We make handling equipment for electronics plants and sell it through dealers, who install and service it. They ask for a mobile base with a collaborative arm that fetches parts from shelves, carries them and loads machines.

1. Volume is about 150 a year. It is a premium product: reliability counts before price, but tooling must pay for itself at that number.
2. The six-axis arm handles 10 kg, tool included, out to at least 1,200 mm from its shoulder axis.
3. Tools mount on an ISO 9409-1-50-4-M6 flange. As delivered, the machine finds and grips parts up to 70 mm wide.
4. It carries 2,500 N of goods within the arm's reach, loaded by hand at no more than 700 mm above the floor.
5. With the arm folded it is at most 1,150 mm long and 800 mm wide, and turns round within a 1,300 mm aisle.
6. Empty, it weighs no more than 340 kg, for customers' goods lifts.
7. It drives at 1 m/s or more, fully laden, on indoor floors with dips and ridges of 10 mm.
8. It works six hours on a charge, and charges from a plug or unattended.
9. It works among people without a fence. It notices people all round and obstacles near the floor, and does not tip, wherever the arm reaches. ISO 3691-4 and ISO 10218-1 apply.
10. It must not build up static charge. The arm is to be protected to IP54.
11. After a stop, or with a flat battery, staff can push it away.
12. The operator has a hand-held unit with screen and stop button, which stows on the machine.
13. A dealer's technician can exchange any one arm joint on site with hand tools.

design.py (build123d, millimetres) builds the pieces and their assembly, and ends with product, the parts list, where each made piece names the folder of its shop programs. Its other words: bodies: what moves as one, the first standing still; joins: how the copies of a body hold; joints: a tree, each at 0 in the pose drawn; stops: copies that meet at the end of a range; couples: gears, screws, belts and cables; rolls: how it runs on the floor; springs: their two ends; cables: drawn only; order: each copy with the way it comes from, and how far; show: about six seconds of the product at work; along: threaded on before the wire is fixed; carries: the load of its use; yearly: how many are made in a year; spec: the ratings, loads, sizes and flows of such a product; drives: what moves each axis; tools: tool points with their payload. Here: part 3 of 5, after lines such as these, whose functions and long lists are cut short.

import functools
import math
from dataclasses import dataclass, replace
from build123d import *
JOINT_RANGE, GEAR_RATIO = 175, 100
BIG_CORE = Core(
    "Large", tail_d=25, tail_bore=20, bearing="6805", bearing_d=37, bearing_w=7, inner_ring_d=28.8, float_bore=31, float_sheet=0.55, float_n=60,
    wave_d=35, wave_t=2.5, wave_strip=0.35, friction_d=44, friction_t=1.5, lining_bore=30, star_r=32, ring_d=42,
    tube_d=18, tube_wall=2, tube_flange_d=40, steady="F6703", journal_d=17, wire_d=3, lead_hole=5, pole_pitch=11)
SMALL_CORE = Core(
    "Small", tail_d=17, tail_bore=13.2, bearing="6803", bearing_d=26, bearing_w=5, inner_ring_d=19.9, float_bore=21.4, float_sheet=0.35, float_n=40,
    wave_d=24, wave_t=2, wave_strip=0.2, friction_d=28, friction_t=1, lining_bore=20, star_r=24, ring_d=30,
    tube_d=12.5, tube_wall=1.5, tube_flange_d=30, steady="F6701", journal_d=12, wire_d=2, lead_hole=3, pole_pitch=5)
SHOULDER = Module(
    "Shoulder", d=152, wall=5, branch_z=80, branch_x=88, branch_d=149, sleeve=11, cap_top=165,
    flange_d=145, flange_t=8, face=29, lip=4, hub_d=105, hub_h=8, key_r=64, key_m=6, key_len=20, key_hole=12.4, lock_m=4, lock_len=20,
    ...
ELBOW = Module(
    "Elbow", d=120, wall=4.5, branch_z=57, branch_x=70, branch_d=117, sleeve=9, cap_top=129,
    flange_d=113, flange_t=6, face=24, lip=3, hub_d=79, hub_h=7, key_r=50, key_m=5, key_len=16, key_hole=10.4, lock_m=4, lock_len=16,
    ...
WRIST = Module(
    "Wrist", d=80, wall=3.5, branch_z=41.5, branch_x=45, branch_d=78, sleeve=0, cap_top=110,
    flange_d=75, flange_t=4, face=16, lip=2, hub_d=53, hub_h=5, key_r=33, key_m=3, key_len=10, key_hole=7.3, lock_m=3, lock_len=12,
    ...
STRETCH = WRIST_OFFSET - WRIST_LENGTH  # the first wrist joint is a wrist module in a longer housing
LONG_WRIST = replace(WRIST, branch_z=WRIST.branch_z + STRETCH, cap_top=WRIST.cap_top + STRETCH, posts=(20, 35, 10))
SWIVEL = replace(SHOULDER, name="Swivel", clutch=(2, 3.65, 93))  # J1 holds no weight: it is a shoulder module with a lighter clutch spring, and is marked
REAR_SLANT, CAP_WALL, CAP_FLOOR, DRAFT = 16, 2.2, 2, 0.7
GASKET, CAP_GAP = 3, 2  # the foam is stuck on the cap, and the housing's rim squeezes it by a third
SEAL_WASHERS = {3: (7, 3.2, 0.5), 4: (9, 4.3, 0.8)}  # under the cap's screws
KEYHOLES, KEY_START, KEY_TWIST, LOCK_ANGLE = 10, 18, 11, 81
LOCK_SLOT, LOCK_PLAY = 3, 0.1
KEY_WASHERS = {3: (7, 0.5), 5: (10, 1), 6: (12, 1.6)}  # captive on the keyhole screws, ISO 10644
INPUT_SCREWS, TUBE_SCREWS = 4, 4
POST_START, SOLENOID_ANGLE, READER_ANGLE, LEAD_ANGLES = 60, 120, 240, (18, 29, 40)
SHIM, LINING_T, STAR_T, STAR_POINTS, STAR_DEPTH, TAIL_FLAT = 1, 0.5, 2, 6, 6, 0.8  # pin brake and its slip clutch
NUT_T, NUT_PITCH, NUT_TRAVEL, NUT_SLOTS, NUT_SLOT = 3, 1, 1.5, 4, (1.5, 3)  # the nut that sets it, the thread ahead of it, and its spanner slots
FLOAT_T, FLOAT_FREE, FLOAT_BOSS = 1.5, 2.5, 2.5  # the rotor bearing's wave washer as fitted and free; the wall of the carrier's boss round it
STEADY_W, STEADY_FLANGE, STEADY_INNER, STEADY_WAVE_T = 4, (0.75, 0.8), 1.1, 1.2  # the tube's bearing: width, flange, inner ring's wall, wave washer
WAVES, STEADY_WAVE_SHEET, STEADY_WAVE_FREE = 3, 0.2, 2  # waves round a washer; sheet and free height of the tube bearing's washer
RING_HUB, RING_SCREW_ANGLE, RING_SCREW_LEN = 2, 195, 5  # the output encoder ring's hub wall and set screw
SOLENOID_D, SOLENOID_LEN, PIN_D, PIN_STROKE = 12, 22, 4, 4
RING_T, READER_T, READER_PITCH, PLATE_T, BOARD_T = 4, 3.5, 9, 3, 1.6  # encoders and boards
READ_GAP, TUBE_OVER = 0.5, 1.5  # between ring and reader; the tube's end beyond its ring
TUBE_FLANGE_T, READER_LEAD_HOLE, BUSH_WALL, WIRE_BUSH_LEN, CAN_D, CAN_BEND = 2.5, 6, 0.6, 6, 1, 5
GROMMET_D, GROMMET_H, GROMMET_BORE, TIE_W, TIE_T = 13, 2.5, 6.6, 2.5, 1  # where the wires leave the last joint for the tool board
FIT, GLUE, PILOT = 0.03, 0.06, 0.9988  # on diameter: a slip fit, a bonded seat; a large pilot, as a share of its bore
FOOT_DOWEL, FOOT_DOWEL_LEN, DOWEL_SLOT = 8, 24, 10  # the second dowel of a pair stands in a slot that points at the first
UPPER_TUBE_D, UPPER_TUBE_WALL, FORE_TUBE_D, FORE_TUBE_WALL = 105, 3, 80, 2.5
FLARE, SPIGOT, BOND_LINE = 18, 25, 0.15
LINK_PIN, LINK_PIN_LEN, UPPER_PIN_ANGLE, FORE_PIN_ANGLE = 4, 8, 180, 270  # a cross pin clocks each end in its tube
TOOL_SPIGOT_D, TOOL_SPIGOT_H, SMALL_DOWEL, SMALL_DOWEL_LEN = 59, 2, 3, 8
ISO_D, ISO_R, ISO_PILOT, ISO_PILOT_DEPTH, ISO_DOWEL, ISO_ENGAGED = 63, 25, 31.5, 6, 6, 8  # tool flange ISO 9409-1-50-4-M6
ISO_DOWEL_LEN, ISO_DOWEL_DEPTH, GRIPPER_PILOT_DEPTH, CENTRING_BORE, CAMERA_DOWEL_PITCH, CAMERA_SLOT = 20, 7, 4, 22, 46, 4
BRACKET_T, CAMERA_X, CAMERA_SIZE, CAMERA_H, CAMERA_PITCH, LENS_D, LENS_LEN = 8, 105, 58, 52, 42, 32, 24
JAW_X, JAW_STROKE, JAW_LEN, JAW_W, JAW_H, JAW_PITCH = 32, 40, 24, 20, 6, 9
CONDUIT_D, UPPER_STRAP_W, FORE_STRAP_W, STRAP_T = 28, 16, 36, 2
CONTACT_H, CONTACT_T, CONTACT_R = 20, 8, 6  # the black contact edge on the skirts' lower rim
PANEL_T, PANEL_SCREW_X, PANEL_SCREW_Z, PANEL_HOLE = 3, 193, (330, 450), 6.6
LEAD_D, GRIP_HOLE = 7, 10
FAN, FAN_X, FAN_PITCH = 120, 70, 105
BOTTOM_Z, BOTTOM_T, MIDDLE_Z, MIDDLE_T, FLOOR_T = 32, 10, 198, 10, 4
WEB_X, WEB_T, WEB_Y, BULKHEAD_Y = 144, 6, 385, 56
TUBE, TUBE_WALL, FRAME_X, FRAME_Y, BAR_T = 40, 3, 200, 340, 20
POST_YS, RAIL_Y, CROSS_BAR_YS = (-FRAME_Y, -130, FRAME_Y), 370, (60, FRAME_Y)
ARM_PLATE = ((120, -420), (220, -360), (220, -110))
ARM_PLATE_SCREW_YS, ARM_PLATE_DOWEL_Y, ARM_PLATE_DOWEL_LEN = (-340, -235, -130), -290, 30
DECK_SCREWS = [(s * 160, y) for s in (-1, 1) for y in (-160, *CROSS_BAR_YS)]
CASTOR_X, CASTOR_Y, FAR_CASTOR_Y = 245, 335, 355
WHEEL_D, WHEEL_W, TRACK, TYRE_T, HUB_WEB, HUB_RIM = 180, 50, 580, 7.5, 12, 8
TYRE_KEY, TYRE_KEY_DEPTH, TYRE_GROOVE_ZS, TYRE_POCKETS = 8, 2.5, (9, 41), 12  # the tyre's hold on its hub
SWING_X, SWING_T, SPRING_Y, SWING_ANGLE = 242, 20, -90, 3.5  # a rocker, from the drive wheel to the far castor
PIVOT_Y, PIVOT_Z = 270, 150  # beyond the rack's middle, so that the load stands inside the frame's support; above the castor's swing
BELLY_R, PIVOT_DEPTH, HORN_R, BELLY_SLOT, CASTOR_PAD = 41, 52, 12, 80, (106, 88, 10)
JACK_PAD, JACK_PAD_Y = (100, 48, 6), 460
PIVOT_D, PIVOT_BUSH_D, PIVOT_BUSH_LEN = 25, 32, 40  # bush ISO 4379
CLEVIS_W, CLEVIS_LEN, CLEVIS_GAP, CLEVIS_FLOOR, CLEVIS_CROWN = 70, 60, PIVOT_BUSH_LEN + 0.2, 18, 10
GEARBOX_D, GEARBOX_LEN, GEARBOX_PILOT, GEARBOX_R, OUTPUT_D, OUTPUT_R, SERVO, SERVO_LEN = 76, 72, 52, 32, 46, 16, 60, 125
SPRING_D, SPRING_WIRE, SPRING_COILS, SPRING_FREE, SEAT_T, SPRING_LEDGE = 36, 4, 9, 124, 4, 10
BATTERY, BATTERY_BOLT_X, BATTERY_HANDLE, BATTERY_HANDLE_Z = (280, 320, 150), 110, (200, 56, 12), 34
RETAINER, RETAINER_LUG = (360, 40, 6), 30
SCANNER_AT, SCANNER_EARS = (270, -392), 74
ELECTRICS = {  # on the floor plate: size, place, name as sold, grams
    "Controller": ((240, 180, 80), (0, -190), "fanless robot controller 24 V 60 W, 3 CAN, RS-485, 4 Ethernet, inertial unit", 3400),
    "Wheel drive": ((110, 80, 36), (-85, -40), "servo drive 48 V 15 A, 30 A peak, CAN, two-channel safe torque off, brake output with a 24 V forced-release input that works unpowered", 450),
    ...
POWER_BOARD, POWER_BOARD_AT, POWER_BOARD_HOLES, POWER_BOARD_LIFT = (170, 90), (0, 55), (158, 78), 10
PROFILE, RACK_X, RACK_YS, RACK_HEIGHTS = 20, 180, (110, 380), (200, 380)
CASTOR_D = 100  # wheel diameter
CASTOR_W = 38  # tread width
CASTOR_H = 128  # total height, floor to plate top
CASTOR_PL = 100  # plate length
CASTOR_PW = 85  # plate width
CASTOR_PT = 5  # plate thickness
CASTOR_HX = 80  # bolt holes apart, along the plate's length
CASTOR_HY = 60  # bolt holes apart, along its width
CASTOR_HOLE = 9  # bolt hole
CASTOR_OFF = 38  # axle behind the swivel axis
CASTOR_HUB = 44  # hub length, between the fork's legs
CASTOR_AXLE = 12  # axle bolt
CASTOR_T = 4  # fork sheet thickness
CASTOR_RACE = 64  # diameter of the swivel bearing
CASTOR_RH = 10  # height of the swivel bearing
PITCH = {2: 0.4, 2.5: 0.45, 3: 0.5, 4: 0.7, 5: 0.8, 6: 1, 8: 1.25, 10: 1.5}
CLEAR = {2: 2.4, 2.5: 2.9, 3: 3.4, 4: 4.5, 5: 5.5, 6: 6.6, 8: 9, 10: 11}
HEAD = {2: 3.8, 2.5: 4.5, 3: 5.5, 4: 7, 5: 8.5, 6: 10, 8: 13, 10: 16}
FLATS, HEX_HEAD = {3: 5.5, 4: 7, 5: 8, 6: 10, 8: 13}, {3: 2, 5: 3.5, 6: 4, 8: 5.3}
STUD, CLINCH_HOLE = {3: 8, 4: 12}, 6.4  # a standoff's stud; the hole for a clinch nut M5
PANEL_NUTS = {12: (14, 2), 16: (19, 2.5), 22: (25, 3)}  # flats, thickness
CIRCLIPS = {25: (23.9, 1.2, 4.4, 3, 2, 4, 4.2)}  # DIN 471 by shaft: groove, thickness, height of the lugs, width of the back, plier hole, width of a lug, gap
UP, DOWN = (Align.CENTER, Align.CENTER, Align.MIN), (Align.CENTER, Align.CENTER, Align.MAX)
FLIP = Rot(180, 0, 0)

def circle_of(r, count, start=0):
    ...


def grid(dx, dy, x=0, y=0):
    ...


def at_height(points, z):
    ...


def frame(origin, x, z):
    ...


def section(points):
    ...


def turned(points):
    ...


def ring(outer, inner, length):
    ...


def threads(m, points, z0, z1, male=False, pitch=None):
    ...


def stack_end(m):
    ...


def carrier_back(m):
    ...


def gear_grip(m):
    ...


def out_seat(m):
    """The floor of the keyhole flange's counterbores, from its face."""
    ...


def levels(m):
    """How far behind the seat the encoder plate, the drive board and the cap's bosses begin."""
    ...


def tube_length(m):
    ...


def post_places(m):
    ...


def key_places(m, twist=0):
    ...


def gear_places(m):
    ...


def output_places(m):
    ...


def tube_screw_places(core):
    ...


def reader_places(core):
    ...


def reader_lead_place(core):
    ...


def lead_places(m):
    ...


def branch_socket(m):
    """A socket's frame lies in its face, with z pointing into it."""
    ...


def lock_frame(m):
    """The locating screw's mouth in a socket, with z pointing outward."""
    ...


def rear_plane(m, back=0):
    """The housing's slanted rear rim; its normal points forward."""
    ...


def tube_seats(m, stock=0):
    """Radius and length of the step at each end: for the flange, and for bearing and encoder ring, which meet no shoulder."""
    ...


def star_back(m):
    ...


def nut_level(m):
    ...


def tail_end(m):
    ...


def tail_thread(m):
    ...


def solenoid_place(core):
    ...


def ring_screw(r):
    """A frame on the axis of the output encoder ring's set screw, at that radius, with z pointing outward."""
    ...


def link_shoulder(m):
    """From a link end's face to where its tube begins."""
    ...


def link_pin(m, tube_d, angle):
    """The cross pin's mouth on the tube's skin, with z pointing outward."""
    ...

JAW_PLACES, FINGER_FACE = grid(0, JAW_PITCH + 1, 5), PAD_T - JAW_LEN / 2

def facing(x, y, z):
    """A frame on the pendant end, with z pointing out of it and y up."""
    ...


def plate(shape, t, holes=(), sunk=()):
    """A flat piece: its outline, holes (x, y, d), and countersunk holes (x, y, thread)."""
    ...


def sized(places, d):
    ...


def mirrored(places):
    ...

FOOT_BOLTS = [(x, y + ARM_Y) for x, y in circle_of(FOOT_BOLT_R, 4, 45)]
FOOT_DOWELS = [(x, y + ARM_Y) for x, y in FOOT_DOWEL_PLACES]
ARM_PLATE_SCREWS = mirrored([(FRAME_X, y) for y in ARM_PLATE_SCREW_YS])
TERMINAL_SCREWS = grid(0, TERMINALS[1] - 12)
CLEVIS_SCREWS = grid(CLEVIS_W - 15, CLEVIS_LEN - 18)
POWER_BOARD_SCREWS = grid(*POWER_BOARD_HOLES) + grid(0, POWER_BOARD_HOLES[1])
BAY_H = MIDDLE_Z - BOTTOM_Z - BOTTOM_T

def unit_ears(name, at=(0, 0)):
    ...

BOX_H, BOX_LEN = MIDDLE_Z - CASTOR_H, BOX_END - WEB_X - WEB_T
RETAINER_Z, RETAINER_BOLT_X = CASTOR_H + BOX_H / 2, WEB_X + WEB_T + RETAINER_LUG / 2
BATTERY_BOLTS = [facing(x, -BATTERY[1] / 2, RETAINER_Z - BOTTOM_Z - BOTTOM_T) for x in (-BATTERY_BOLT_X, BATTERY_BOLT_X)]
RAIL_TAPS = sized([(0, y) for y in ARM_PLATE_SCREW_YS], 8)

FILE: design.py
ARM_PLATE_DOWELS = mirrored([(FRAME_X, ARM_PLATE_DOWEL_Y)])
CROSS_BAR_TAPS = sized(grid(2 * abs(DECK_SCREWS[0][0]), 0), 5)
ARM_PLATE_TAPS = [*sized(FOOT_BOLTS, 10), *sized([p for p in DECK_SCREWS if p[1] < 0], 5)]


def make_top_rail():
    return plate(Rectangle(TUBE, 2 * RAIL_Y), BAR_T, [*RAIL_TAPS, (0, ARM_PLATE_DOWEL_Y, FOOT_DOWEL)])


def make_cross_bar():
    return plate(Rectangle(2 * FRAME_X + TUBE - 16, TUBE), BAR_T, CROSS_BAR_TAPS)


def make_arm_plate():
    with BuildSketch() as shape:
        Polygon(*ARM_PLATE, *[(-x, y) for x, y in reversed(ARM_PLATE)], align=None)
        fillet(shape.vertices(), 6)
        with Locations(ARM_PLATE_DOWELS[1]):
            SlotOverall(DOWEL_SLOT, FOOT_DOWEL + FIT, mode=Mode.SUBTRACT)
    return plate(shape.sketch, BAR_T, ARM_PLATE_TAPS + sized(FOOT_DOWELS, FOOT_DOWEL) + sized(ARM_PLATE_DOWELS[:1], FOOT_DOWEL + FIT), sized(ARM_PLATE_SCREWS, 8))


# ---- Running gear; z runs outward along the axle from the swing arm's inner face
PAD_TOP = CASTOR_H + CASTOR_PAD[2] - WHEEL_D / 2
SPRING_FITTED = MIDDLE_Z - WHEEL_D / 2 - SPRING_LEDGE - 2 * SEAT_T
WHEEL_Z = TRACK / 2 - WHEEL_W / 2 - SWING_X + SWING_T / 2
GEARBOX_PLACES, OUTPUT_PLACES = circle_of(GEARBOX_R, 4, 45), circle_of(OUTPUT_R, 6)
PIVOT_H, PIVOT_AT = MIDDLE_Z - PIVOT_Z, (PIVOT_Y, PIVOT_Z - WHEEL_D / 2)
PIVOT_GROOVE, PIVOT_CLIP_T = CIRCLIPS[PIVOT_D][:2]
CLEVIS_H = PIVOT_H + PIVOT_D / 2 + CLEVIS_CROWN
PIN_LOCK = ((CLEVIS_W + CLEVIS_GAP) / 4, 0, CLEVIS_H)


def horn(y):
    """The middle of a round stop at that place along the rocker, which meets the middle plate at the end of the swing."""
    angle = math.radians(SWING_ANGLE)
    return y, PIVOT_AT[1] + (PIVOT_H - HORN_R - abs(y - PIVOT_Y) * math.sin(angle)) / math.cos(angle)


def swing_arm_shape():
    """From the spring's ledge, past the gearbox, up to the pivot and over the castor."""
    pad_start, pad_end, top = FAR_CASTOR_Y - CASTOR_PAD[1] / 2 - 6, FAR_CASTOR_Y + CASTOR_PAD[1] / 2 - 14, PIVOT_AT[1] + PIVOT_DEPTH / 2
    with BuildSketch() as shape:
        Polygon((SPRING_Y - 20, -14), (0, -30), (PIVOT_Y, top - PIVOT_DEPTH), (pad_start, PAD_TOP), (pad_end, PAD_TOP), (pad_end, PAD_TOP + 14), (FAR_CASTOR_Y + HORN_R, top),
                (PIVOT_Y - 10, top), (0, 30), (SPRING_Y + 30, SPRING_LEDGE), (SPRING_Y - 20, SPRING_LEDGE), align=None)
        Circle(BELLY_R)
        for y, root in ((0, 0), (FAR_CASTOR_Y, PAD_TOP + 20)):
            SlotCenterPoint((y, (root + horn(y)[1]) / 2), horn(y), 2 * HORN_R)
    return shape.sketch


CASTOR_SCREWS = grid(CASTOR_HX, CASTOR_HY)


def make_castor_pad():
    return plate(RectangleRounded(*CASTOR_PAD[:2], 8), CASTOR_PAD[2], sized(CASTOR_SCREWS, 8))


def make_swing_arm():
    with BuildPart() as part:
        add(plate(swing_arm_shape(), SWING_T, [(0, 0, GEARBOX_PILOT), (*PIVOT_AT, PIVOT_BUSH_D), *sized(GEARBOX_PLACES, CLEAR[5])]))
        with Locations(frame((SPRING_Y, SPRING_LEDGE, SWING_T / 2), (1, 0, 0), (0, 1, 0))):
            add(turned([(0, 0), (6, 0), (6, -8), (0, -11.6)]), mode=Mode.SUBTRACT)
    return part.part


def make_clevis():
    """It hangs under the middle plate, by four screws that go up through its cheeks."""
    with BuildPart() as part:
        Box(CLEVIS_W, CLEVIS_LEN, CLEVIS_H, align=UP)
        with Locations((0, 0, CLEVIS_FLOOR)):
            Box(CLEVIS_GAP, CLEVIS_LEN, CLEVIS_H, align=UP, mode=Mode.SUBTRACT)
        with Locations(Pos(0, 0, PIVOT_H) * Rot(0, 90, 0)):
            Hole(PIVOT_D / 2)
        with Locations(PIN_LOCK):  # M5: a set screw keeps the pin from turning
            Hole(5 / 2, CLEVIS_CROWN + 2)
        with Locations(*CLEVIS_SCREWS):
            Hole(CLEAR[8] / 2)
    return part.part


def pivot_pin_section():
    r, groove, z = (PIVOT_D - 0.04) / 2, PIVOT_GROOVE / 2, -CLEVIS_W - 0.2
    return [(0, z - 4), (r, z - 4, 0.8), (r, z - PIVOT_CLIP_T - 0.1), (groove, z - PIVOT_CLIP_T - 0.1), (groove, z), (r, z), (r, 0), (r + 3, 0), (r + 3, 3, 0.5), (0, 3)]


def make_pivot_pin():
    return turned(pivot_pin_section())


def spring_seat_section():
    r, spigot = SPRING_D / 2 + 1, SPRING_D / 2 - SPRING_WIRE - 1
    return [(0, -6), (5.9, -6, 0.5), (5.9, 0), (r, 0, 0.3), (r, SEAT_T, 0.3), (spigot, SEAT_T), (spigot, SEAT_T + 5, 1.5), (0, SEAT_T + 5)]


def make_spring_seat():
    return turned(spring_seat_section())


def make_wheel_spring():
    return ring(SPRING_D, SPRING_D - 2 * SPRING_WIRE, SPRING_FITTED)


HUB_R = WHEEL_D / 2 - TYRE_T
TYRE_POCKET_MOUTHS = [Rot(0, 0, 360 * k / TYRE_POCKETS) * frame((HUB_R, 0, WHEEL_W / 2), (0, 0, 1), (1, 0, 0)) for k in range(TYRE_POCKETS)]


def wheel_hub_section():
    r, floor, half = HUB_R, HUB_R - TYRE_KEY_DEPTH, TYRE_KEY / 2
    grooves = [corner for z in TYRE_GROOVE_ZS for corner in ((r, z - half), (floor, z - half), (floor, z + half), (r, z + half))]
    return [(8, 3), (OUTPUT_D / 2, 3), (OUTPUT_D / 2, 0, 0.5), (r, 0), *grooves, (r, WHEEL_W), (r - HUB_RIM, WHEEL_W, 1), (r - HUB_RIM, 3 + HUB_WEB), (8, 3 + HUB_WEB)]


def make_wheel_hub():
    """Two grooves hold the tyre sideways, and a row of pockets drives it."""
    with BuildPart() as part:
        revolve(section(wheel_hub_section()), Axis.Z)
        with Locations(*OUTPUT_PLACES):
            Hole(CLEAR[6] / 2)
        with Locations(*TYRE_POCKET_MOUTHS):
            add(turned([(0, 0), (TYRE_KEY / 2, 0), (TYRE_KEY / 2, -TYRE_KEY_DEPTH), (0, -TYRE_KEY_DEPTH - 0.3 * TYRE_KEY)]), mode=Mode.SUBTRACT)
    return part.part


def make_tyre():
    hub = make_wheel_hub()
    with BuildPart() as part:
        add(ring(WHEEL_D, 2 * (HUB_R - HUB_RIM + 2), WHEEL_W))
        fillet(part.edges().filter_by(GeomType.CIRCLE).sort_by(SortBy.RADIUS)[-2:], 5)
        add(hub, mode=Mode.SUBTRACT)
    return part.part


def make_wheel_motor():
    with BuildPart() as part:
        revolve(section([(0, -GEARBOX_LEN), (GEARBOX_D / 2, -GEARBOX_LEN, 2), (GEARBOX_D / 2, 0, 0.5), ((GEARBOX_PILOT - FIT) / 2, 0), ((GEARBOX_PILOT - FIT) / 2, SWING_T, 0.5),
                         (OUTPUT_D / 2 + 0.2, SWING_T), (OUTPUT_D / 2 + 0.2, -20), (0, -20)]), Axis.Z)
        with BuildSketch(Plane.XY.offset(-GEARBOX_LEN)):
            RectangleRounded(SERVO, SERVO, 8)
        extrude(amount=-SERVO_LEN)
        with Locations(*GEARBOX_PLACES):
            Hole(5 / 2, 13)
    return part.part


def make_wheel_motor_output():
    with BuildPart() as part:
        revolve(section([(0, -19.8), ((OUTPUT_D - FIT) / 2, -19.8), ((OUTPUT_D - FIT) / 2, WHEEL_Z + 3, 0.5), (0, WHEEL_Z + 3)]), Axis.Z)
        with Locations(*at_height(OUTPUT_PLACES, WHEEL_Z + 3)):
            Hole(6 / 2, 12)
    return part.part


def make_castor_plate():
    with BuildPart() as plate:
        with Locations((0, 0, -CASTOR_PT / 2)):
            Box(CASTOR_PL, CASTOR_PW, CASTOR_PT)
        fillet(plate.edges().filter_by(Axis.Z), 2.5 * CASTOR_PT)
        with GridLocations(CASTOR_HX, CASTOR_HY, 2, 2):
            Hole(CASTOR_HOLE / 2)
        with Locations((0, 0, -CASTOR_PT)):  # upper ball race
            Cone(0.36 * CASTOR_RACE, 0.46 * CASTOR_RACE, 0.45 * CASTOR_RH, rotation=(180, 0, 0), align=(Align.CENTER, Align.CENTER, Align.MIN))
        floor = CASTOR_PT + CASTOR_RH + CASTOR_T
        with Locations((0, 0, -floor / 2 - 0.2)):  # king pin, riveted under the fork
            Cylinder(CASTOR_AXLE / 2 + 1, floor + 0.4 - CASTOR_PT)
        with Locations((0, 0, -floor - 0.2)):
            Cone(0.8 * CASTOR_AXLE + 1, 0.6 * CASTOR_AXLE, 0.3 * CASTOR_AXLE, rotation=(180, 0, 0), align=(Align.CENTER, Align.CENTER, Align.MIN))
        Cylinder(0.8 * CASTOR_AXLE, CASTOR_PT, mode=Mode.SUBTRACT)  # the pin's head lies sunk in the plate
    return plate.part


def make_castor_fork():
    top, axle = -CASTOR_PT - CASTOR_RH, CASTOR_D / 2 - CASTOR_H
    with BuildPart() as fork:
        with BuildSketch(Plane.YZ):  # bent sheet: a crown and two legs
            with Locations((0, top - CASTOR_H)):
                RectangleRounded(CASTOR_HUB + 2 * CASTOR_T, 2 * CASTOR_H, 2.5 * CASTOR_T)
                RectangleRounded(CASTOR_HUB, 2 * CASTOR_H - 2 * CASTOR_T, 1.5 * CASTOR_T, mode=Mode.SUBTRACT)
        extrude(amount=2 * CASTOR_D, both=True)
        with BuildSketch(Plane.XZ):  # outline from the side
            with Locations((-CASTOR_OFF, axle)):
                Circle(1.3 * CASTOR_AXLE)
            with Locations((0, top - CASTOR_RH / 2)):
                Rectangle(CASTOR_RACE, CASTOR_RH)
            make_hull()
        extrude(amount=CASTOR_D, both=True, mode=Mode.INTERSECT)
        with Locations((0, 0, top)):  # lower ball race
            Cone(CASTOR_RACE / 2, 0.46 * CASTOR_RACE, 0.5 * CASTOR_RH, align=(Align.CENTER, Align.CENTER, Align.MIN))
        with Locations((0, 0, top)):
            Cylinder(CASTOR_AXLE / 2 + 1.1, 3 * CASTOR_RH, mode=Mode.SUBTRACT)
        with Locations(Location((-CASTOR_OFF, 0, axle), (90, 0, 0))):
            Cylinder(CASTOR_AXLE / 2, CASTOR_HUB + 2 * CASTOR_T + 1.6 * CASTOR_AXLE)
        for side in (-1, 1):  # bolt head and nut
            with BuildSketch(Plane((-CASTOR_OFF, side * (CASTOR_HUB / 2 + CASTOR_T), axle), (1, 0, 0), (0, side, 0))):
                RegularPolygon(0.8 * CASTOR_AXLE, 6, major_radius=False)
            extrude(amount=0.65 * CASTOR_AXLE)
    return fork.part


def make_castor_wheel():
    with BuildPart() as wheel:
        with Locations(Location((-CASTOR_OFF, 0, CASTOR_D / 2 - CASTOR_H), (90, 0, 0))):
            Cylinder(CASTOR_D / 2, CASTOR_W)
        fillet(wheel.edges().filter_by(GeomType.CIRCLE), 0.16 * CASTOR_W)
        for side in (-1, 1):
            with Locations(Location((-CASTOR_OFF, side * CASTOR_W / 2, CASTOR_D / 2 - CASTOR_H), (90, 0, 0))):
                Cylinder(0.38 * CASTOR_D, 0.06 * CASTOR_W, mode=Mode.SUBTRACT)  # the rim lies in from the tread
                Cylinder(0.33 * CASTOR_D, 0.6 * CASTOR_W, mode=Mode.SUBTRACT)
        with Locations(Location((-CASTOR_OFF, 0, CASTOR_D / 2 - CASTOR_H), (90, 0, 0))):
            Cylinder(0.9 * CASTOR_AXLE + 2, CASTOR_HUB - 0.4)
            Cylinder(CASTOR_AXLE / 2 + 0.1, 2 * CASTOR_HUB, mode=Mode.SUBTRACT)
    return wheel.part


# ---- Electrics
def make_battery():
    with BuildPart() as part:
        Box(*BATTERY, align=UP)
        fillet(part.edges().filter_by(Axis.Z), 6)
        with Locations(*BATTERY_BOLTS):
            Hole(8 / 2, 14)
        wide, reach, bar = BATTERY_HANDLE
        with BuildSketch(Plane.XY.offset(BATTERY_HANDLE_Z)):  # its bow handle
            with Locations((0, -BATTERY[1] / 2)):
                RectangleRounded(wide, 2 * reach, 2 * bar)
                RectangleRounded(wide - 2 * bar, 2 * (reach - bar), bar, mode=Mode.SUBTRACT)
        extrude(amount=bar / 2, both=True)
    return part.part


def electric_unit(name):
    """A case with two mounting ears, and ribs on its top."""
    w, d, h = ELECTRICS[name][0]
    with BuildPart() as part:
        with BuildSketch():
            RectangleRounded(w + 26, d - 8, 3)
            with Locations(*unit_ears(name)):
                Circle(CLEAR[4] / 2, mode=Mode.SUBTRACT)
        extrude(amount=2)
        with BuildSketch():
            RectangleRounded(w, d, 3)
        extrude(amount=h)
        if w > 100:
            with Locations((0, 0, h)):
                with GridLocations(12, 0, int(w / 12) - 2, 1):
                    Box(6, d / 2, 10, mode=Mode.SUBTRACT)
    return part.part


def make_scanner():
    """It hangs head down through the floor plate, and looks out of the slot."""
    with BuildPart() as part:
        with BuildSketch():
            RectangleRounded(SCANNER_EARS + 12, 20, 4)
            with Locations(*grid(SCANNER_EARS, 0)):
                Circle(CLEAR[4] / 2, mode=Mode.SUBTRACT)
        extrude(amount=2)
        with BuildSketch():
            RectangleRounded(60, 60, 8)
        extrude(amount=48)
        revolve(section([(0, -38), (22, -38, 2), (26, -8), (26, 0), (0, 0)]), Axis.Z)
    return part.part


def make_power_board():
    return plate(RectangleRounded(*POWER_BOARD, 3), BOARD_T, sized(POWER_BOARD_SCREWS, 3.2))


# ---- Rack: slot-6 profile 20 x 20 with an M5 core
CORE_D = 4.2
RACK_WIDE, RACK_DEEP = 2 * RACK_X - PROFILE, RACK_YS[1] - RACK_YS[0] - PROFILE
RACK_SIDE_Z, RACK_CROSS_Z = (12, RACK_HEIGHTS[0] - 10), ((), (34, RACK_HEIGHTS[0] - 32, RACK_HEIGHTS[1] - 10))


def profile_shape():
    with BuildSketch() as shape:
        RectangleRounded(PROFILE, PROFILE, 1.5)
        with PolarLocations(0, 4):
            Polygon((11, -3), (11, 3), (8.2, 3), (8.2, 5.5), (6.8, 5.5), (4, 2.7), (4, -2.7), (6.8, -5.5), (8.2, -5.5), (8.2, -3), align=None, mode=Mode.SUBTRACT)
        Circle(CORE_D / 2, mode=Mode.SUBTRACT)
    return shape.sketch


def rack_holes(end):
    """Frames of a post's cross holes, with z along each."""
    return [Pos(0, 0, z) * Rot(90, 0, 0) for z in RACK_SIDE_Z] + [Pos(0, 0, z) * Rot(0, 90, 0) for z in RACK_CROSS_Z[end]]

def rack_bar(length, holes=(), both_ends=True):
    with BuildPart() as part:
        extrude(profile_shape(), length)
        Cylinder(5 / 2, 9 if holes else 13, align=UP, mode=Mode.SUBTRACT)  # M5
        if both_ends:
            with Locations((0, 0, length)):
                Cylinder(5 / 2, 13, align=DOWN, mode=Mode.SUBTRACT)
        if holes:
            with Locations(*holes):
                Cylinder(CLEAR[5] / 2, 2 * PROFILE, mode=Mode.SUBTRACT)
    return part.part


def make_rack_front_post():
    return rack_bar(RACK_HEIGHTS[0], rack_holes(0), False)


def make_rack_rear_post():
    return rack_bar(RACK_HEIGHTS[1], rack_holes(1), False)


def make_rack_side_rail():
    return rack_bar(RACK_DEEP)


def make_rack_cross_rail():
    return rack_bar(RACK_WIDE)


# ---- Standard parts; a screw's head bears on z = 0, and its shank points down
def screw(m, length, head, socket_z=None):
    with BuildPart() as part:
        revolve(section([(0, -length), (m / 2, -length, 0.12 * m), *head]), Axis.Z)
        if socket_z is not None:
            with BuildSketch(Plane.XY.offset(socket_z)):
                RegularPolygon(0.35 * m, 6, major_radius=False)
            extrude(amount=-0.4 * m, mode=Mode.SUBTRACT)
    return part.part


def make_cap_screw(m, length):
    return screw(m, length, [(m / 2, 0), (HEAD[m] / 2, 0), (HEAD[m] / 2, m, 0.1 * m), (0, m)], m)


def make_button_screw(m, length):
    return screw(m, length, [(m / 2, 0), (0.95 * m, 0), (0.95 * m, 0.1 * m), (0.75 * m, 0.36 * m), (0.45 * m, 0.55 * m), (0, 0.55 * m)], 0.55 * m)


def make_countersunk_screw(m, length):
    return screw(m, length, [(m / 2, -0.62 * m), (1.12 * m, 0), (0, 0)], 0)


def make_set_screw(m, length):
    return screw(m, length, [(m / 2, 0), (0, 0)], 0)


def make_tapping_screw(m, length):
    return screw(m, length, [(m / 2, 0), (0.95 * m, 0), (0.95 * m, 0.8 * m, 0.3 * m), (0, 0.8 * m)], 0.8 * m)


def make_hexagon_screw(m, length):
    with BuildPart() as part:
        add(screw(m, length, [(m / 2, 0), (0, 0)]))
        with BuildSketch():
            RegularPolygon(FLATS[m] / 2, 6, major_radius=False)
        extrude(amount=HEX_HEAD[m])
    return part.part


def make_keyhole_screw(m, length):
    """Its captive washer bears on z = 0."""
    d, t = KEY_WASHERS[m]
    with BuildPart() as part:
        with Locations((0, 0, t)):
            add(make_hexagon_screw(m, length))
        Cylinder(d / 2, t, align=UP)
    return part.part


def make_standoff(m, length):
    with BuildPart() as part:
        with BuildSketch():
            RegularPolygon(FLATS[m] / 2, 6, major_radius=False)
        extrude(amount=length)
        Cylinder(m / 2, STUD[m], align=DOWN)
        with Locations((0, 0, length)):
            Hole(m / 2, min(STUD[m] + 1, length - 2))
    return part.part


def dowel_pin(d, length):
    return turned([(0, 0), (d / 2, 0, d / 10), (d / 2, length, d / 10), (0, length)])


def make_insert():
    return turned([(2, -8), (2.5, -8), (2.5, 0), (2, 0)])


def make_clinch_nut():
    return turned([(2.5, -0.9), (CLINCH_HOLE / 2, -0.9), (CLINCH_HOLE / 2, 0), (4.35, 0), (4.35, 2), (2.5, 2)])


# ---- What each piece is
# Paint on covers, skirts, caps and pendant case is static dissipative. It runs on to the faces on which they rest, and the metal beneath is left bare
ORANGE, BLACK, DARK, ANODISED = "#e8920f paint", "#1b1b1d paint", "#17161b paint", "black anodised"
STEEL, ALUMINIUM, SHEET_ALUMINIUM = "mild steel S235", "aluminium 6061-T6", "aluminium 5052-H32"
pieces, places, bodies, joins, joints, couples, drives, stops, springs = {}, {}, {"base": []}, [], [], [], [], [], []


def made(names, material, finish, **more):
    for name in names.split(", "):
        pieces[name] = {"folder": name.lower().replace(" ", "_"), "material": material, "finish": finish, **more}


def washer_grams(outer, inner, thickness):
    return round(0.00785 * math.pi / 4 * (outer ** 2 - inner ** 2) * thickness, 2)


def bought(name, sold_as, material, finish, grams, **more):
    pieces[name] = {"bought": sold_as, "material": material, "finish": finish, "grams": grams, **more}


for m in (SHOULDER, ELBOW, WRIST):
    made(f"{m.name} housing", "aluminium A356", ORANGE)
    made(f"{m.name} cap", "PC-ABS", "#2a2a2c paint")
    made(f"{m.name} gasket", "foam", "black rubber")  # closed-cell EPDM
    made(f"{m.name} band", "rubber EPDM", "black rubber")  # stretched on; it is drawn as it sits, a little into the ring
    made(f"{m.name} keyhole flange", "aluminium 6061-T6", ANODISED)
    made(f"{m.name} output tube", "stainless steel 304", "stainless steel")
    made(f"{m.name} rotor shaft", "steel C45", "blackened steel", threads=threads(m.core.tail_d, [(0, 0)], *tail_thread(m), True, NUT_PITCH))
    made(f"{m.name} carrier", ALUMINIUM, "aluminium")
    made(f"{m.name} encoder plate", SHEET_ALUMINIUM, "aluminium")
    made(f"{m.name} drive board", "FR4", "green")
    made(f"{m.name} slide ring", "PA12", "black plastic", flexible=True)
    gear = f"strain wave reducer, short hollow unit {m.gear_size} with crossed roller bearing and lip seals, {GEAR_RATIO} to 1, {m.peak} N m peak, bore {m.gear_bore}"
    bought(f"{m.name} gear case", gear, "alloy steel", "blackened steel", m.gear_grams[0])
    bought(f"{m.name} gear output", gear, "bearing steel", "bright steel", m.gear_grams[1], threads=threads(m.out_m, output_places(m), m.out_z, m.out_z - 2 * m.out_m))
    bought(f"{m.name} gear input", gear, "alloy steel", "bright steel", m.gear_grams[2], threads=threads(m.in_m, circle_of(m.in_r, INPUT_SCREWS, 45), -m.in_z, -m.body_len - 0.5))
    motor = f"frameless torque motor {m.stator_d} x {m.stack}, bore {m.rotor_bore}, {m.motor_nm} N m, wound for {m.motor_rpm} rpm at 48 V"
    bought(f"{m.name} stator", motor, "laminated silicon steel and copper", "copper", m.motor_grams[0])
    bought(f"{m.name} magnet rotor", motor, "steel ring with neodymium magnets", "nickel", m.motor_grams[1])
    washer_d, washer_t = KEY_WASHERS[m.key_m]
    bought(f"Hexagon screw M{m.key_m}x{m.key_len}", f"hexagon screw M{m.key_m} x {m.key_len}, 8.8, with captive washer {washer_d} x {washer_t}, ISO 10644", "steel", "blackened steel",
           round(0.0062 * m.key_m ** 2 * (m.key_len + 2.5 * m.key_m), 1), threads=threads(m.key_m, [(0, 0)], 0, washer_t - m.key_len, True))
for m in (SHOULDER, SWIVEL, ELBOW, WRIST):
    turns, free, newtons = m.clutch
    bought(f"{m.name} wave spring", f"nested wave spring washer {m.core.tail_d + 0.5} x {m.core.wave_d}, {turns} turns of {m.core.wave_strip}, {free} high when free, {newtons} N at {m.core.wave_t}", "spring steel", "blackened steel",
           washer_grams(m.core.wave_d, m.core.tail_d + 0.5, turns * m.core.wave_strip), flexible=True)
for core in (BIG_CORE, SMALL_CORE):
    made(f"{core.name} tube flange", ALUMINIUM, "aluminium")
    made(f"{core.name} brake star, {core.name} friction washer", "spring steel", "dark grey steel")
    made(f"{core.name} brake nut", STEEL, "blackened steel", threads=threads(core.tail_d, [(0, 0)], 0, NUT_T, False, NUT_PITCH))
    bought(f"{core.name} brake lining", f"dry friction ring for slip clutches {core.friction_d} x {core.lining_bore} x {LINING_T}, friction 0.35 on steel", "phenolic friction material", "#5a4a3a plastic",
           round(0.0008 * (core.friction_d ** 2 - core.lining_bore ** 2), 1))
    bought(f"{core.name} rotor wave washer", f"wave spring washer for bearing {core.bearing}, {core.bearing_d - 0.4:g} x {core.float_bore}, {FLOAT_FREE} high when free, {core.float_n} N at {FLOAT_T}",
           "spring steel", "blackened steel", washer_grams(core.bearing_d - 0.4, core.float_bore, core.float_sheet), flexible=True)
    bought(f"{core.name} tube wave washer", f"narrow wave spring washer for a shaft of {core.journal_d}, {STEADY_WAVE_SHEET} thick, {STEADY_WAVE_FREE} high when free, fitted at {STEADY_WAVE_T}",
           "spring steel", "blackened steel", washer_grams(core.journal_d + 2 * STEADY_INNER, core.journal_d + 0.2, STEADY_WAVE_SHEET), flexible=True)
    pieces[f"{core.name} bearing inner ring"] = pieces[f"{core.name} bearing outer ring"] = {"bought": f"BEARING {core.bearing}"}
    bought(f"{core.name} shim", f"shim ring {core.tail_d} x {core.tail_d + 3} x {SHIM}", "steel", "steel", round(0.037 * SHIM * core.tail_d, 1))
    for name in ("inner", "outer"):
        bought(f"{core.name} tube bearing {name} ring", f"flanged ball bearing {core.steady}ZZ, {core.journal_d} x {core.steady_d} x {STEADY_W}", "bearing steel", "bright steel", round(core.journal_d / 8, 1))
    bought(f"{core.name} lead bush", f"flanged nylon insulating bush for a hole of {core.lead_hole}", "PA6", "white plastic", 0.1)
    bought(f"{core.name} wire bush", f"flanged nylon insulating bush for a hole of {core.tube_bore:g}", "PA6", "white plastic", 0.2)
    hub_thread = {"male": False, "d": 2.5, "pitch": PITCH[2.5], "from": list(ring_screw(core.ring_d / 2).position), "to": list(ring_screw(core.journal_d / 2).position)}
    for name, kind, hub in (("motor", "single-turn absolute 14 bit, four-wire TTL serial", "press-fit"), ("output", "absolute 19 bit", "set-screw")):
        encoder = f"magnetic encoder ring and reader {core.ring_d}, {kind}, 5 V, {hub} hub with bore H6"
        bought(f"{core.name} {name} encoder ring", encoder, "steel", "dark grey steel", round(core.ring_d / 2), threads=[hub_thread] if name == "output" else [])
        bought(f"{core.name} {name} encoder reader", encoder, "plastic", "black plastic", 2, threads=threads(2.5, grid(0, READER_PITCH, core.ring_d / 2 + 4), 0, READER_T) if name == "motor" else [])
bought("Reader lead bush", f"flanged nylon insulating bush for a hole of {READER_LEAD_HOLE}", "PA6", "white plastic", 0.1)
bought("Wire grommet", f"domed sleeve grommet for a hole of {SMALL_CORE.tube_bore:g}", "rubber CR", "black rubber", 0.5)
bought("Cable tie", f"nylon cable tie {TIE_W} x 100, cut short", "PA6", "white plastic", 0.1, flexible=True)
SOLENOID = f"tubular pull solenoid M12 x 1, 48 V 2 W, with sprung locking pin {PIN_D}, stroke {PIN_STROKE}"
bought("Brake solenoid", SOLENOID, "steel", "zinc steel", 13, threads=threads(SOLENOID_D, [(0, 0)], -0.5, 0.5 - SOLENOID_LEN, True, 1))
bought("Brake pin", SOLENOID, "hardened steel", "bright steel", 2)
made("Shoulder wire guide, Elbow wire guide, Wrist wire guide, Long wrist wire guide", "PA12", "white plastic")
made("Long wrist housing, Elbow casting", "aluminium A356", ORANGE)
made("Upper arm root, Upper arm head, Upper arm tube, Forearm end, Forearm tube", ALUMINIUM, ORANGE)
made("Foot, Tool ring, Tool flange", ALUMINIUM, ANODISED)
made("Camera bracket", SHEET_ALUMINIUM, BLACK)
made("Finger, Centring ring", ALUMINIUM, "aluminium")
made("Finger pad", "rubber NBR", "black rubber")
made("Tool board, Power board", "FR4", "green")
made("End cover", "ABS", ORANGE)
made("End skirt", "ABS", DARK)
made("Skirt rail, Pendant stud", ALUMINIUM, "aluminium")
made("Cable bush", "ABS", "black plastic")
made("Side panel", "steel DC01", ORANGE)
made("Side skirt", "steel DC01", DARK)
made("Deck, Pendant panel, Vent panel, Pendant back", SHEET_ALUMINIUM, BLACK)
made("Pendant case", "PC-ABS", "#202024 paint")
made("Bottom plate, Middle plate, Floor plate, Web, Bulkhead, Jack pad, Castor box, Retainer lug, Waist side, Waist end, Post, Cover bracket, Side bracket, Top rail, Cross bar, Arm plate, Battery retainer", STEEL, BLACK)
made("Swing arm, Castor pad, Clevis, Wheel hub, Spring seat", STEEL, "zinc steel")
made("Pivot pin", "steel C45", "blackened steel")
made("Wheel spring", "spring steel", "blackened steel")
made("Tyre", "TPU", "#a8431c plastic")
made("Rack front post, Rack rear post, Rack side rail, Rack cross rail", "aluminium 6063-T6", "aluminium")
GRIPPER = "servo gripper, motor 24 V 40 W with built-in drive on RS-485, self-locking worm, rack and pinion, stroke 80, 140 N"
bought("Gripper", GRIPPER, "aluminium", ANODISED, 900)
bought("Gripper pinion", GRIPPER, "steel", "bright steel", 11)
bought("Gripper jaw", GRIPPER, "steel", "blackened steel", 50, threads=threads(4, JAW_PLACES, JAW_H, JAW_H - 9))
bought("Camera", "smart camera with lens and light, 24 V 6 W, Ethernet, with a locating hole and slot", "aluminium", ANODISED, 330, threads=threads(4, grid(CAMERA_PITCH, CAMERA_PITCH), 0, -8))
bought("Conduit holder", f"screw-fixed holder with gripping rib for corrugated conduit {CONDUIT_D}", "PA6", "black plastic", 9)
bought("Tool socket", "M8 panel socket, 8 poles", "brass", "nickel", 6, threads=threads(8, [(0, 0)], 0, -9, True, 1) + threads(8, [(0, 0)], 2, 8, True, 1))
bought("Tool socket cap", "knurled M8 protective cap", "aluminium", "aluminium", 3, threads=threads(8, [(0, 0)], 2, 9, False, 1))
bought("Arm socket", "keyed power and bus panel socket M16, 2 x 30 A + 2", "brass", "nickel", 40, threads=threads(16, [(0, 0)], 0, -14, True, 1.5) + threads(16, [(0, 0)], 4, 16, True, 1))
bought("Arm plug", "keyed power and bus cable plug M16, 2 x 30 A + 2", "brass", "#e6e6e6 paint", 90, threads=threads(16, [(0, 0)], 6, 16, False, 1))
for name, d in (("Upper arm strap", UPPER_TUBE_D), ("Forearm strap", FORE_TUBE_D)):
    bought(name, f"hook-and-loop conduit strap for a {d} tube", "fabric", "black fabric", 25, flexible=True)
WHEEL_MOTOR = "servo gear motor 48 V 400 W, planetary gearbox 20 to 1, flange output, brake 2 N m, encoder"
bought("Wheel motor", WHEEL_MOTOR, "steel", "dark grey paint", 3900, threads=threads(5, GEARBOX_PLACES, 0, -13))
bought("Wheel motor output", WHEEL_MOTOR, "steel", "bright steel", 700, threads=threads(6, OUTPUT_PLACES, WHEEL_Z + 3, WHEEL_Z - 9))
bought("Pivot bush", f"solid bronze bush ISO 4379, {PIVOT_D} x {PIVOT_BUSH_D} x {PIVOT_BUSH_LEN}, greased", "phosphor bronze", "bronze", 110)
bought("Pivot circlip", f"shaft circlip DIN 471 {PIVOT_D} x {PIVOT_CLIP_T}, groove {PIVOT_GROOVE} x {PIVOT_CLIP_T + 0.1:.1f}", "spring steel", "blackened steel", 1.8)
# The castors drain the frame's static charge to the floor, through their screws in bare threads
CASTOR = "heavy swivel castor, top plate 100 x 85, 100 x 38 antistatic polyurethane (EN 12527, under 10 megohm) on an aluminium centre, ball bearings, 300 kg"
bought("Castor plate", CASTOR, "zinc steel", "zinc steel", 440)
bought("Castor fork", CASTOR, "zinc steel", "zinc steel", 480)
bought("Castor wheel", CASTOR, "rubber", "grey", 380)
bought("Battery", "lithium iron phosphate battery 48 V 50 Ah, 15 cells, 54.8 V full, with protection board, thermistor, shunt and charge counter, CAN and display ports, keyed plugs, steel case with bow handle", "steel", "#2c4f8c paint", 27000,
       threads=[{"male": False, "d": 8, "pitch": PITCH[8], "from": list(at.position), "to": list((at * Pos(0, 0, -14)).position)} for at in BATTERY_BOLTS])
for name, (_, _, sold_as, grams) in ELECTRICS.items():
    case = {"Safety controller": ("plastic", "yellow plastic"), "Contactor": ("steel and copper", "black plastic"), "Fuse": ("plastic", "red plastic"), "Lead reel": ("steel and copper", "black plastic"),
            "Precharge relay": ("plastic", "grey plastic")}
    bought(name, sold_as, *case.get(name, ("aluminium", "aluminium")), grams)
bought("Scanner", "safety laser scanner 270 degrees, 24 V 4 W", "aluminium", "black plastic", 400)
for name, length in (("End", 850), ("Side", 700)):
    bought(f"{name} contact edge", f"self-adhesive safety contact edge {CONTACT_H} x {CONTACT_T}, {length} long, with 8k2 end resistor and lead", "rubber EPDM", "black rubber", length // 8)
bought("Fan", "fan 120 x 25, 24 V 3 W, with filter mat", "plastic", "black plastic", 160, threads=threads(4, grid(FAN_PITCH, FAN_PITCH), 0, -25))
bought("Touch screen", "12.1 inch touch display module 24 V 12 W", "glass", "#e9e9e6 plastic", 750)
bought("Battery meter", "snap-in battery meter 48 V, for the battery's display port", "plastic", "#b9b7b0 plastic", 70)
bought("Charging plate", "snap-in charging plate, 2 poles, 58 V 30 A, with blocking diode", "plastic", "black plastic", 140)
bought("Conduit elbow", f"conduit elbow M25 for corrugated conduit {CONDUIT_D}", "PA6", "black plastic", 35, threads=threads(25, [(0, 0)], 0, -10, True, 1.5))
bought("Cord grip", f"snap-in nylon cord grip, round hole {GRIP_HOLE}, cord {LEAD_D}, wall {PANEL_T}", "PA6", "black plastic", 1)
bought("Lead grommet", f"snap-in smooth nylon grommet, round hole {GRIP_HOLE}, wall {PANEL_T}", "PA6", "black plastic", 1)
bought("Terminal block", "spring terminal block, 16 poles, one of them joined to its fixing screws", "PA6", "grey plastic", 18, threads=threads(3, TERMINAL_SCREWS, 0, 7))
bought("Cable gland", "brass cable gland M20", "brass", "nickel", 40, threads=threads(20, [(0, 0)], 0, -8, True, 1.5))
FITTINGS = {  # thread, bezel and head; name as sold; finish
    "Sonar": ((16, 24, 2, 16, 1), "ultrasonic obstacle sensor 24 V, M16", "black plastic"),
    "Lamp": ((16, 24, 2, 21, 7), "green signal lamp 24 V, 16 mm", "#35d04a plastic"),
    "Start button": ((16, 26, 3, 15, 2), "push button 16 mm, 1 NO", "#4a4440 paint"),
    "Service port": ((16, 38, 8, 34, 22), "capped USB or Ethernet panel socket M16", "#77736e plastic"),
    "Power button": ((16, 20, 2, 14, 1), "lit push button 16 mm, 24 V, 1 NO", "#4f86e8 plastic"),
    "Stop switch": ((16, 42, 2, 18, 4, 30), "emergency stop button 16 mm, 28 mm head, twist release, 2 NC", "#e8b020 plastic"),
    "Enabling switch": ((16, 20, 2, 15, 4, 24), "three-position enabling switch 16 mm, two channels", "black rubber"),
    "Release switch": ((16, 22, 3, 16, 12), "rotary selector switch 16 mm, two positions, 1 NO 24 V 3 A and 1 NC", "black plastic"),
    "Red button": ((22, 27, 3, 18, 3), "red stop push button 22 mm, 2 NC", "#c23a22 plastic"),
    "Silver button": ((22, 25, 2, 17, 1.5), "stainless push button 22 mm, 1 NO", "stainless steel"),
    "Charge socket": ((22, 32, 4, 26, 8), "capped charging socket M22, 58 V 25 A", "black plastic"),
    "Buzzer": ((22, 28, 3, 24, 6), "panel buzzer 24 V, 22 mm", "black plastic"),
}
for name, (sizes, sold_as, finish) in FITTINGS.items():
    bought(name, sold_as, "plastic", finish, 25, threads=threads(sizes[0], [(0, 0)], 0, -14, True, 1))
bought("Stop head", FITTINGS["Stop switch"][1], "plastic", "#d42a1e plastic", 6)
bought("Main switch", "battery isolator switch 58 V 100 A, M22", "plastic", "chrome", 120, threads=threads(22, [(0, 0)], 0, -14, True, 1))
for d, (flats, t) in PANEL_NUTS.items():
    bought(f"Panel nut M{d}", f"thin panel nut M{d}x1, hexagon {flats}, {t} thick, brass", "brass", "nickel", round(0.0085 * t * (0.87 * flats ** 2 - math.pi * d ** 2 / 4), 1), threads=threads(d, [(0, 0)], 0, t, False, 1))
pieces["Clinch nut"], pieces["Insert"], pieces["Dowel"] = {"bought": "CLINCH M5"}, {"bought": "INSERT M4x8"}, {"bought": f"ISO2338 {ISO_DOWEL}x{ISO_DOWEL_LEN}"}
pieces["Small dowel"], pieces["Link pin"] = {"bought": f"ISO2338 {SMALL_DOWEL}x{SMALL_DOWEL_LEN}"}, {"bought": f"ISO2338 {LINK_PIN}x{LINK_PIN_LEN}"}
pieces.update({f"Sealing washer M{m}": {"bought": f"NYLON M{m}", "finish": "black plastic"} for m in SEAL_WASHERS})
pieces["Foot dowel"], pieces["Arm plate dowel"] = [{"bought": f"ISO2338 {FOOT_DOWEL}x{length}"} for length in (FOOT_DOWEL_LEN, ARM_PLATE_DOWEL_LEN)]
STANDARDS = {"Cap": "ISO4762 M", "Button": "ISO7380 M", "Countersunk": "ISO10642 M", "Hexagon": "ISO4017 M", "Set": "ISO4026 M", "Tapping": "TAPPING "}


# ---- Where each copy goes, and in which order
def copy(piece, at=Location(), body="base"):
    places.setdefault(piece, []).append(at)
    bodies.setdefault(body, []).append(f"{piece}-{len(places[piece])}")
    return bodies[body][-1]


def point(at, p=(0, 0, 0)):
    return [round(v, 4) for v in (at * Pos(*p)).position]


def way(at, v=(0, 0, 1)):
    return [round(c, 6) for c in ((at * Pos(*v)).position - at.position).normalized()]


def put(copies, at=Location(), travel=40, side=(0, 0, 1)):
    """A step of the order: the copies come from that side of the frame."""
    return {"put": [copies] if isinstance(copies, str) else list(copies), "from": way(at, side), "travel": travel}


def first(*copies):
    return {"put": list(copies)}


def group(name, steps, at=Location(), travel=40, side=(0, 0, 1)):
    return [{"group": name, "steps": steps}, put("@" + name, at, travel, side)]


def screws(kind, m, length, at, spots, body="base"):
    """Screws at spots of a frame, heads on its +z side, and their step. Those in metal get thread locker."""
    name = f"{kind} screw {'' if kind == 'Tapping' else 'M'}{m}x{length}"
    pieces.setdefault(name, {"bought": f"{STANDARDS[kind]}{m}x{length}", "finish": "blackened steel"})
    return put([copy(name, at * Pos(*p), body) for p in spots], at, length + 3)


def standoffs(m, length, at, spots, body="base"):
    name, depth = f"Standoff M{m}x{length}", min(STUD[m] + 1, length - 2)
    bought(name, f"male-female hexagon standoff M{m} x {length} + {STUD[m]}, steel", "steel", "zinc steel", round(0.006 * FLATS[m] ** 2 * length, 1),
           threads=threads(m, [(0, 0)], 0, -STUD[m], True) + threads(m, [(0, 0)], length, length - depth))
    return put([copy(name, at * Pos(*p), body) for p in spots], at, STUD[m] + 3)


def hinge(name, on, moves, at, **more):
    joints.append({"name": name, "type": "hinge", "on": on, "moves": moves, "at": point(at), "axis": way(at), **more})


def flipped(spots):
    return [(x, -y) for x, y in spots]


BACK = (0, 0, -1)


def keyhole_screws(m, socket, body):
    """They stand ready in a socket, a flange's thickness proud of it. After the twist an open torque spanner tightens them from the side, through the gap that ring and band then close."""
    return screws("Hexagon", m.key_m, m.key_len, socket * Pos(0, 0, -m.flange_t) * FLIP, flipped(key_places(m)), body)


def twist_on(name, steps, m, socket, body, has_flange):
    """A group goes on by its keyholes; then come locating screw, slide ring and band."""
    sign, gap = -1 if has_flange else 1, socket * Pos(0, 0, -m.lip - 0.3) * FLIP
    end_r = (m.lock_m + LOCK_PLAY) / 2
    seated = LOCK_SLOT - end_r + math.sqrt(end_r ** 2 - m.lock_m ** 2 / 4) + 0.12 * m.lock_m  # the locating screw wedges in the slot's round end
    lock = socket * lock_frame(m) * Pos(0, 0, m.lock_len - (m.branch_d - m.hub_d) / 2 - seated)
    slide, rubber = copy(f"{m.name} slide ring", gap, body), copy(f"{m.name} band", gap, body)
    return [{"group": name, "steps": steps}, {**put("@" + name, socket, 40, (0, 0, sign)), "turn": {"at": point(socket), "axis": way(socket), "angle": sign * KEY_TWIST}},
            screws("Set", m.lock_m, m.lock_len, lock, [(0, 0)], body), {"put": [slide], "in_place": "opened"}, {"put": [rubber], "in_place": "opened"}]


def module(tag, m, at, socket, own, other):
    """A whole joint. Its housing is on the body own, its flange lies in a socket of the body other."""
    name, kind, core, size, rotor = m.name, "Long wrist" if m is LONG_WRIST else m.name, m.core, m.core.name, f"{tag} rotor"
    out, (plate_z, board_z, boss_z) = socket * Pos(0, 0, -m.face), levels(m)

    def behind(depth):
        return at * Pos(0, 0, -depth)

    def rear(depth):
        return behind(depth) * FLIP

    case = copy(f"{kind} housing", at, own)
    coil, magnets = copy(f"{name} stator", behind(stack_end(m)), own), copy(f"{name} magnet rotor", behind(stack_end(m)), rotor)
    gear = [copy(f"{name} gear case", at, own), copy(f"{name} gear output", out, other), copy(f"{name} gear input", at, rotor)]
    shaft, flange = copy(f"{name} rotor shaft", at, rotor), copy(f"{name} keyhole flange", socket, other)
    mouth = socket * Pos(0, 0, m.hub_h)
    tube, tube_end = copy(f"{name} output tube", mouth * FLIP, other), copy(f"{size} tube flange", mouth, other)
    seat = copy(f"{name} carrier", at, own)
    inner, outer = copy(f"{size} bearing inner ring", behind(carrier_back(m)), rotor), copy(f"{size} bearing outer ring", behind(carrier_back(m)), own)
    shim, star = copy(f"{size} shim", behind(carrier_back(m) + SHIM), rotor), copy(f"{size} brake star", behind(star_back(m)), f"{tag} star")
    float_washer = copy(f"{size} rotor wave washer", behind(carrier_back(m) - core.bearing_w), own)
    front_washer, rear_washer = [copy(f"{size} friction washer", behind(star_back(m) + z), rotor) for z in (-STAR_T - LINING_T, LINING_T + core.friction_t)]
    front_lining, rear_lining = [copy(f"{size} brake lining", behind(star_back(m) + z), rotor) for z in (-STAR_T, LINING_T)]
    spring, nut = copy(f"{SWIVEL.name if tag == 'J1' else name} wave spring", behind(nut_level(m)), rotor), copy(f"{size} brake nut", behind(nut_level(m) + NUT_T), rotor)
    ring_at, steady_z = behind(plate_z + PLATE_T + READER_T + READ_GAP + RING_T), plate_z + PLATE_T + STEADY_FLANGE[1]
    fast_ring, slow_ring = copy(f"{size} motor encoder ring", behind(tail_end(m)), rotor), copy(f"{size} output encoder ring", ring_at, other)
    disc, steady_washer = copy(f"{name} encoder plate", behind(plate_z + PLATE_T), own), copy(f"{size} tube wave washer", behind(steady_z + STEADY_WAVE_T), other)
    steady = [copy(f"{size} tube bearing inner ring", behind(steady_z), other), copy(f"{size} tube bearing outer ring", behind(steady_z), own)]
    board, guide = copy(f"{name} drive board", rear(board_z), own), copy(f"{kind} wire guide", rear(board_z + BOARD_T), own)
    fast_reader = copy(f"{size} motor encoder reader", behind(plate_z) * Rot(0, 0, READER_ANGLE), own)
    slow_reader = copy(f"{size} output encoder reader", behind(plate_z + PLATE_T + READER_T) * Rot(0, 0, READER_ANGLE), own)
    nose = behind(star_back(m) + 1) * Pos(*solenoid_place(core))
    solenoid, pin = copy("Brake solenoid", nose, own), copy("Brake pin", nose, f"{tag} brake pin")
    lock_nut, washer_t = copy(f"Panel nut M{SOLENOID_D}", behind(plate_z + PLATE_T) * Pos(*solenoid_place(core)) * FLIP, own), SEAL_WASHERS[m.post_m][2]
    motor_bushes = [copy(f"{size} lead bush", behind(carrier_back(m)) * Pos(*p) * FLIP, own) for p in lead_places(m)]
    wire_bush = copy("Wire grommet" if other == "tool" else f"{size} wire bush", mouth, other)
    ties = [copy("Cable tie", mouth * Pos(0, 0, GROMMET_H), other)] if other == "tool" else []
    reader_bush = copy("Reader lead bush", behind(plate_z + PLATE_T) * Pos(*reader_lead_place(core)) * FLIP, own)
    seal, lid = copy(f"{name} gasket", at * rear_plane(m, CAP_GAP).location, own), copy(f"{name} cap", behind(STRETCH if m is LONG_WRIST else 0), own)
    joins.extend([[seal, lid, "glue"], [coil, case, "glue"], [magnets, shaft, "glue"], [tube, tube_end, "glue"], [inner, shaft, "press"], [fast_ring, shaft, "press"],
                  [front_lining, front_washer, "glue"], [rear_lining, rear_washer, "glue"], [steady[1], disc, "glue"], [guide, board, "glue"],
                  *[[b, seat, "glue"] for b in motor_bushes], [reader_bush, disc, "glue"], [wire_bush, tube, "glue"], *[[tie, wire_bush, "tie"] for tie in ties]])
    on, moves = (other, own) if tag in ("J1", "J2") else (own, other)
    hinge(tag, on, moves, at, range=[-JOINT_RANGE - TURNED_BY[tag], JOINT_RANGE - TURNED_BY[tag]])  # the joint's own range; the controller keeps the arm off the base and off itself
    hinge(rotor, own, rotor, at)
    hinge(f"{tag} clutch", rotor, f"{tag} star", at, holds_by=[rear_lining, star])  # the wave spring squeezes the star between the lined, keyed washers; it slips when the pin catches a running rotor
    couples.append({"follows": rotor, "drive": tag, "ratio": GEAR_RATIO if moves == own else -GEAR_RATIO, "between": [gear[2], gear[1]], "unit": True})
    drives.append({"joint": tag, "by": [coil, magnets], "rated": m.rated, "peak": m.peak, "speed": m.speed, "brake": True})
    # The solenoid holds the pin back while it has current; without, its own spring drives the pin between the star's points. The pin is drawn held back
    joints.append({"name": f"{tag} brake", "type": "slide", "on": own, "moves": f"{tag} brake pin", "at": point(nose), "axis": way(at), "range": [0, PIN_STROKE], "holds_by": [pin, solenoid]})
    stops.extend({"joint": f"{tag} brake", "at": end, "between": [pin, solenoid]} for end in (0, PIN_STROKE))
    posts = flipped(post_places(m))
    return [
        first(case), put(coil, at, stack_end(m) + 25),
        *group(f"{tag} gear", [first(*gear), *group(f"{tag} shaft", [first(shaft), put(magnets, at, 50, BACK)], at, 20, BACK),
                               screws("Cap", m.in_m, m.in_len, rear(stack_end(m)), circle_of(m.in_r, INPUT_SCREWS, 45), rotor)], at, tail_end(m) + 20),
        screws("Cap", m.gear_m, m.gear_len, at, at_height(gear_places(m), gear_grip(m)), own),
        put(flange, at, 15), screws("Cap", m.out_m, m.out_len, socket, at_height(output_places(m), out_seat(m)), other),
        *group(f"{tag} tube", [first(tube_end), put(tube, at, 10, BACK), put(wire_bush, at, 10)], at, tube_length(m) + 5), screws("Countersunk", 3, 8 if core is BIG_CORE else 6, mouth, tube_screw_places(core), other),
        # The carrier floats on its pilot until the bearing has centred it on the shaft; only then do the standoffs clamp it
        put(seat, at, m.cap_top - 40, BACK), put(motor_bushes, at, 10, BACK), put(float_washer, at, m.cap_top - 40, BACK), put([inner, outer], at, m.cap_top - 40, BACK),
        standoffs(m.post_m, m.posts[0], rear(carrier_back(m)), posts, own), put(shim, at, m.cap_top - 40, BACK),
        *group(f"{tag} front washer", [first(front_washer), put(front_lining, at, 5, BACK)], at, m.cap_top - 40, BACK), put(star, at, m.cap_top - 40, BACK),
        *group(f"{tag} rear washer", [first(rear_washer), put(rear_lining, at, 5)], at, m.cap_top - 40, BACK), *[put(c, at, m.cap_top - 40, BACK) for c in (spring, nut, fast_ring)],
        # The encoder plate likewise floats until its bearing has centred it on the tube
        *group(f"{tag} plate", [first(disc), put(steady, at, 8, BACK), put(reader_bush, at, 8, BACK), put([solenoid, pin], at, 20, BACK), put(lock_nut, at, 10, BACK), put(fast_reader, at, 5), put(slow_reader, at, 5, BACK),
                                screws("Cap", 2.5, 10, rear(plate_z + PLATE_T + READER_T), flipped(reader_places(core)), own)], at, m.cap_top - 50, BACK),
        standoffs(m.post_m, m.posts[1], rear(plate_z + PLATE_T), posts, own), put(steady_washer, at, m.cap_top - 60, BACK), put(slow_ring, at, m.cap_top - 60, BACK),
        screws("Set", 2.5, RING_SCREW_LEN, ring_at * ring_screw(tube_seats(m)[1][0] + RING_SCREW_LEN), [(0, 0)], other),
        put(board, at, 30, BACK), standoffs(m.post_m, m.posts[2], rear(board_z + BOARD_T), posts, own), put(guide, at, 40, BACK), *[{"put": [tie], "in_place": "tied"} for tie in ties],
        *group(f"{tag} cap", [first(lid), put(seal, at, 30)], at, 70, BACK),
        put([copy(f"Sealing washer M{m.post_m}", rear(boss_z + CAP_FLOOR) * Pos(*p), own) for p in posts], at, 10, BACK),
        screws("Cap", m.post_m, 8 if m.post_m == 3 else 10, rear(boss_z + CAP_FLOOR + washer_t), posts, own), keyhole_screws(m, at * branch_socket(m), own)]


def link(body, tube, tube_d, pin_angle, ends):
    """A tube with an end bonded into each mouth, and pinned while the glue is wet; ends: piece, size and socket."""
    (_, m, socket), copies = ends[0], [copy(piece, socket, body) for piece, _, socket in ends]
    middle, mouths = copy(tube, socket * Pos(0, 0, -link_shoulder(m)) * FLIP, body), [at * link_pin(size, tube_d, pin_angle) for _, size, at in ends]
    pins = [copy("Link pin", mouth * FLIP, body) for mouth in mouths]
    joins.extend([*[[c, middle, "glue"] for c in copies], *[[pin, c, "press"] for pin, c in zip(pins, copies)]])
    return [first(middle), *[put(c, end[2], SPIGOT + 5) for c, end in zip(copies, ends)], put(pins, mouths[0], LINK_PIN_LEN + 3)]


def panel_unit(piece, at, wall, body="base", travel=30):
    """A round unit from outside, and its nut from inside."""
    thread = FITTINGS[piece][0][0] if piece in FITTINGS else 22
    unit = [copy(piece, at, body)] + ([copy("Stop head", at * Pos(0, 0, 6), body)] if piece == "Stop switch" else [])
    return [put(unit, at, 50), put(copy(f"Panel nut M{thread}", at * Pos(0, 0, -wall) * FLIP, body), at, 45 if piece == "Main switch" else travel, BACK)]


def weld(piece, at, to, travel=20, side=(0, 0, 1)):
    name = copy(piece, at)
    joins.extend([name, other, "weld"] for other in to)  # MIG fillets
    order.append(put(name, Location(), travel, side))
    return name


# The frame, welded from the bottom plate up
HALF_TURNS, BAY_Z = (Location(), Rot(0, 0, 180)), BOTTOM_Z + BOTTOM_T
bottom = copy("Bottom plate", Pos(0, 0, BOTTOM_Z))
order = [first(bottom)]
for y in (-JACK_PAD_Y, JACK_PAD_Y):
    weld("Jack pad", Pos(0, y, BOTTOM_Z - JACK_PAD[2]), [bottom], side=BACK)
webs = [weld("Web", frame((x, 0, BAY_Z), (0, 1, 0), (1, 0, 0)), [bottom]) for x in (WEB_X, -WEB_X - WEB_T)]
weld("Bulkhead", facing(0, BULKHEAD_Y + WEB_T, BAY_Z + BAY_H / 2), [bottom, *webs], BAY_H + 5)
boxes = []
for s, web in zip((1, -1), webs):
    boxes.append(weld("Castor box", frame((s * (WEB_X + WEB_T), -CASTOR_Y, CASTOR_H + BOX_H / 2), (0, s, 0), (s, 0, 0)), [web], BOX_H + 5))
    weld("Retainer lug", facing(s * RETAINER_BOLT_X, WEB_Y - RETAINER_LUG, RETAINER_Z) * FLIP, [web], side=(s, 0, 0))
middle = weld("Middle plate", Pos(0, 0, MIDDLE_Z), [*webs, *boxes])
WAIST_Z = MIDDLE_Z + MIDDLE_T + TUBE / 2
waist = [weld("Waist side", turn * facing(FRAME_X, FRAME_Y + TUBE / 2, WAIST_Z), [middle]) for turn in HALF_TURNS]
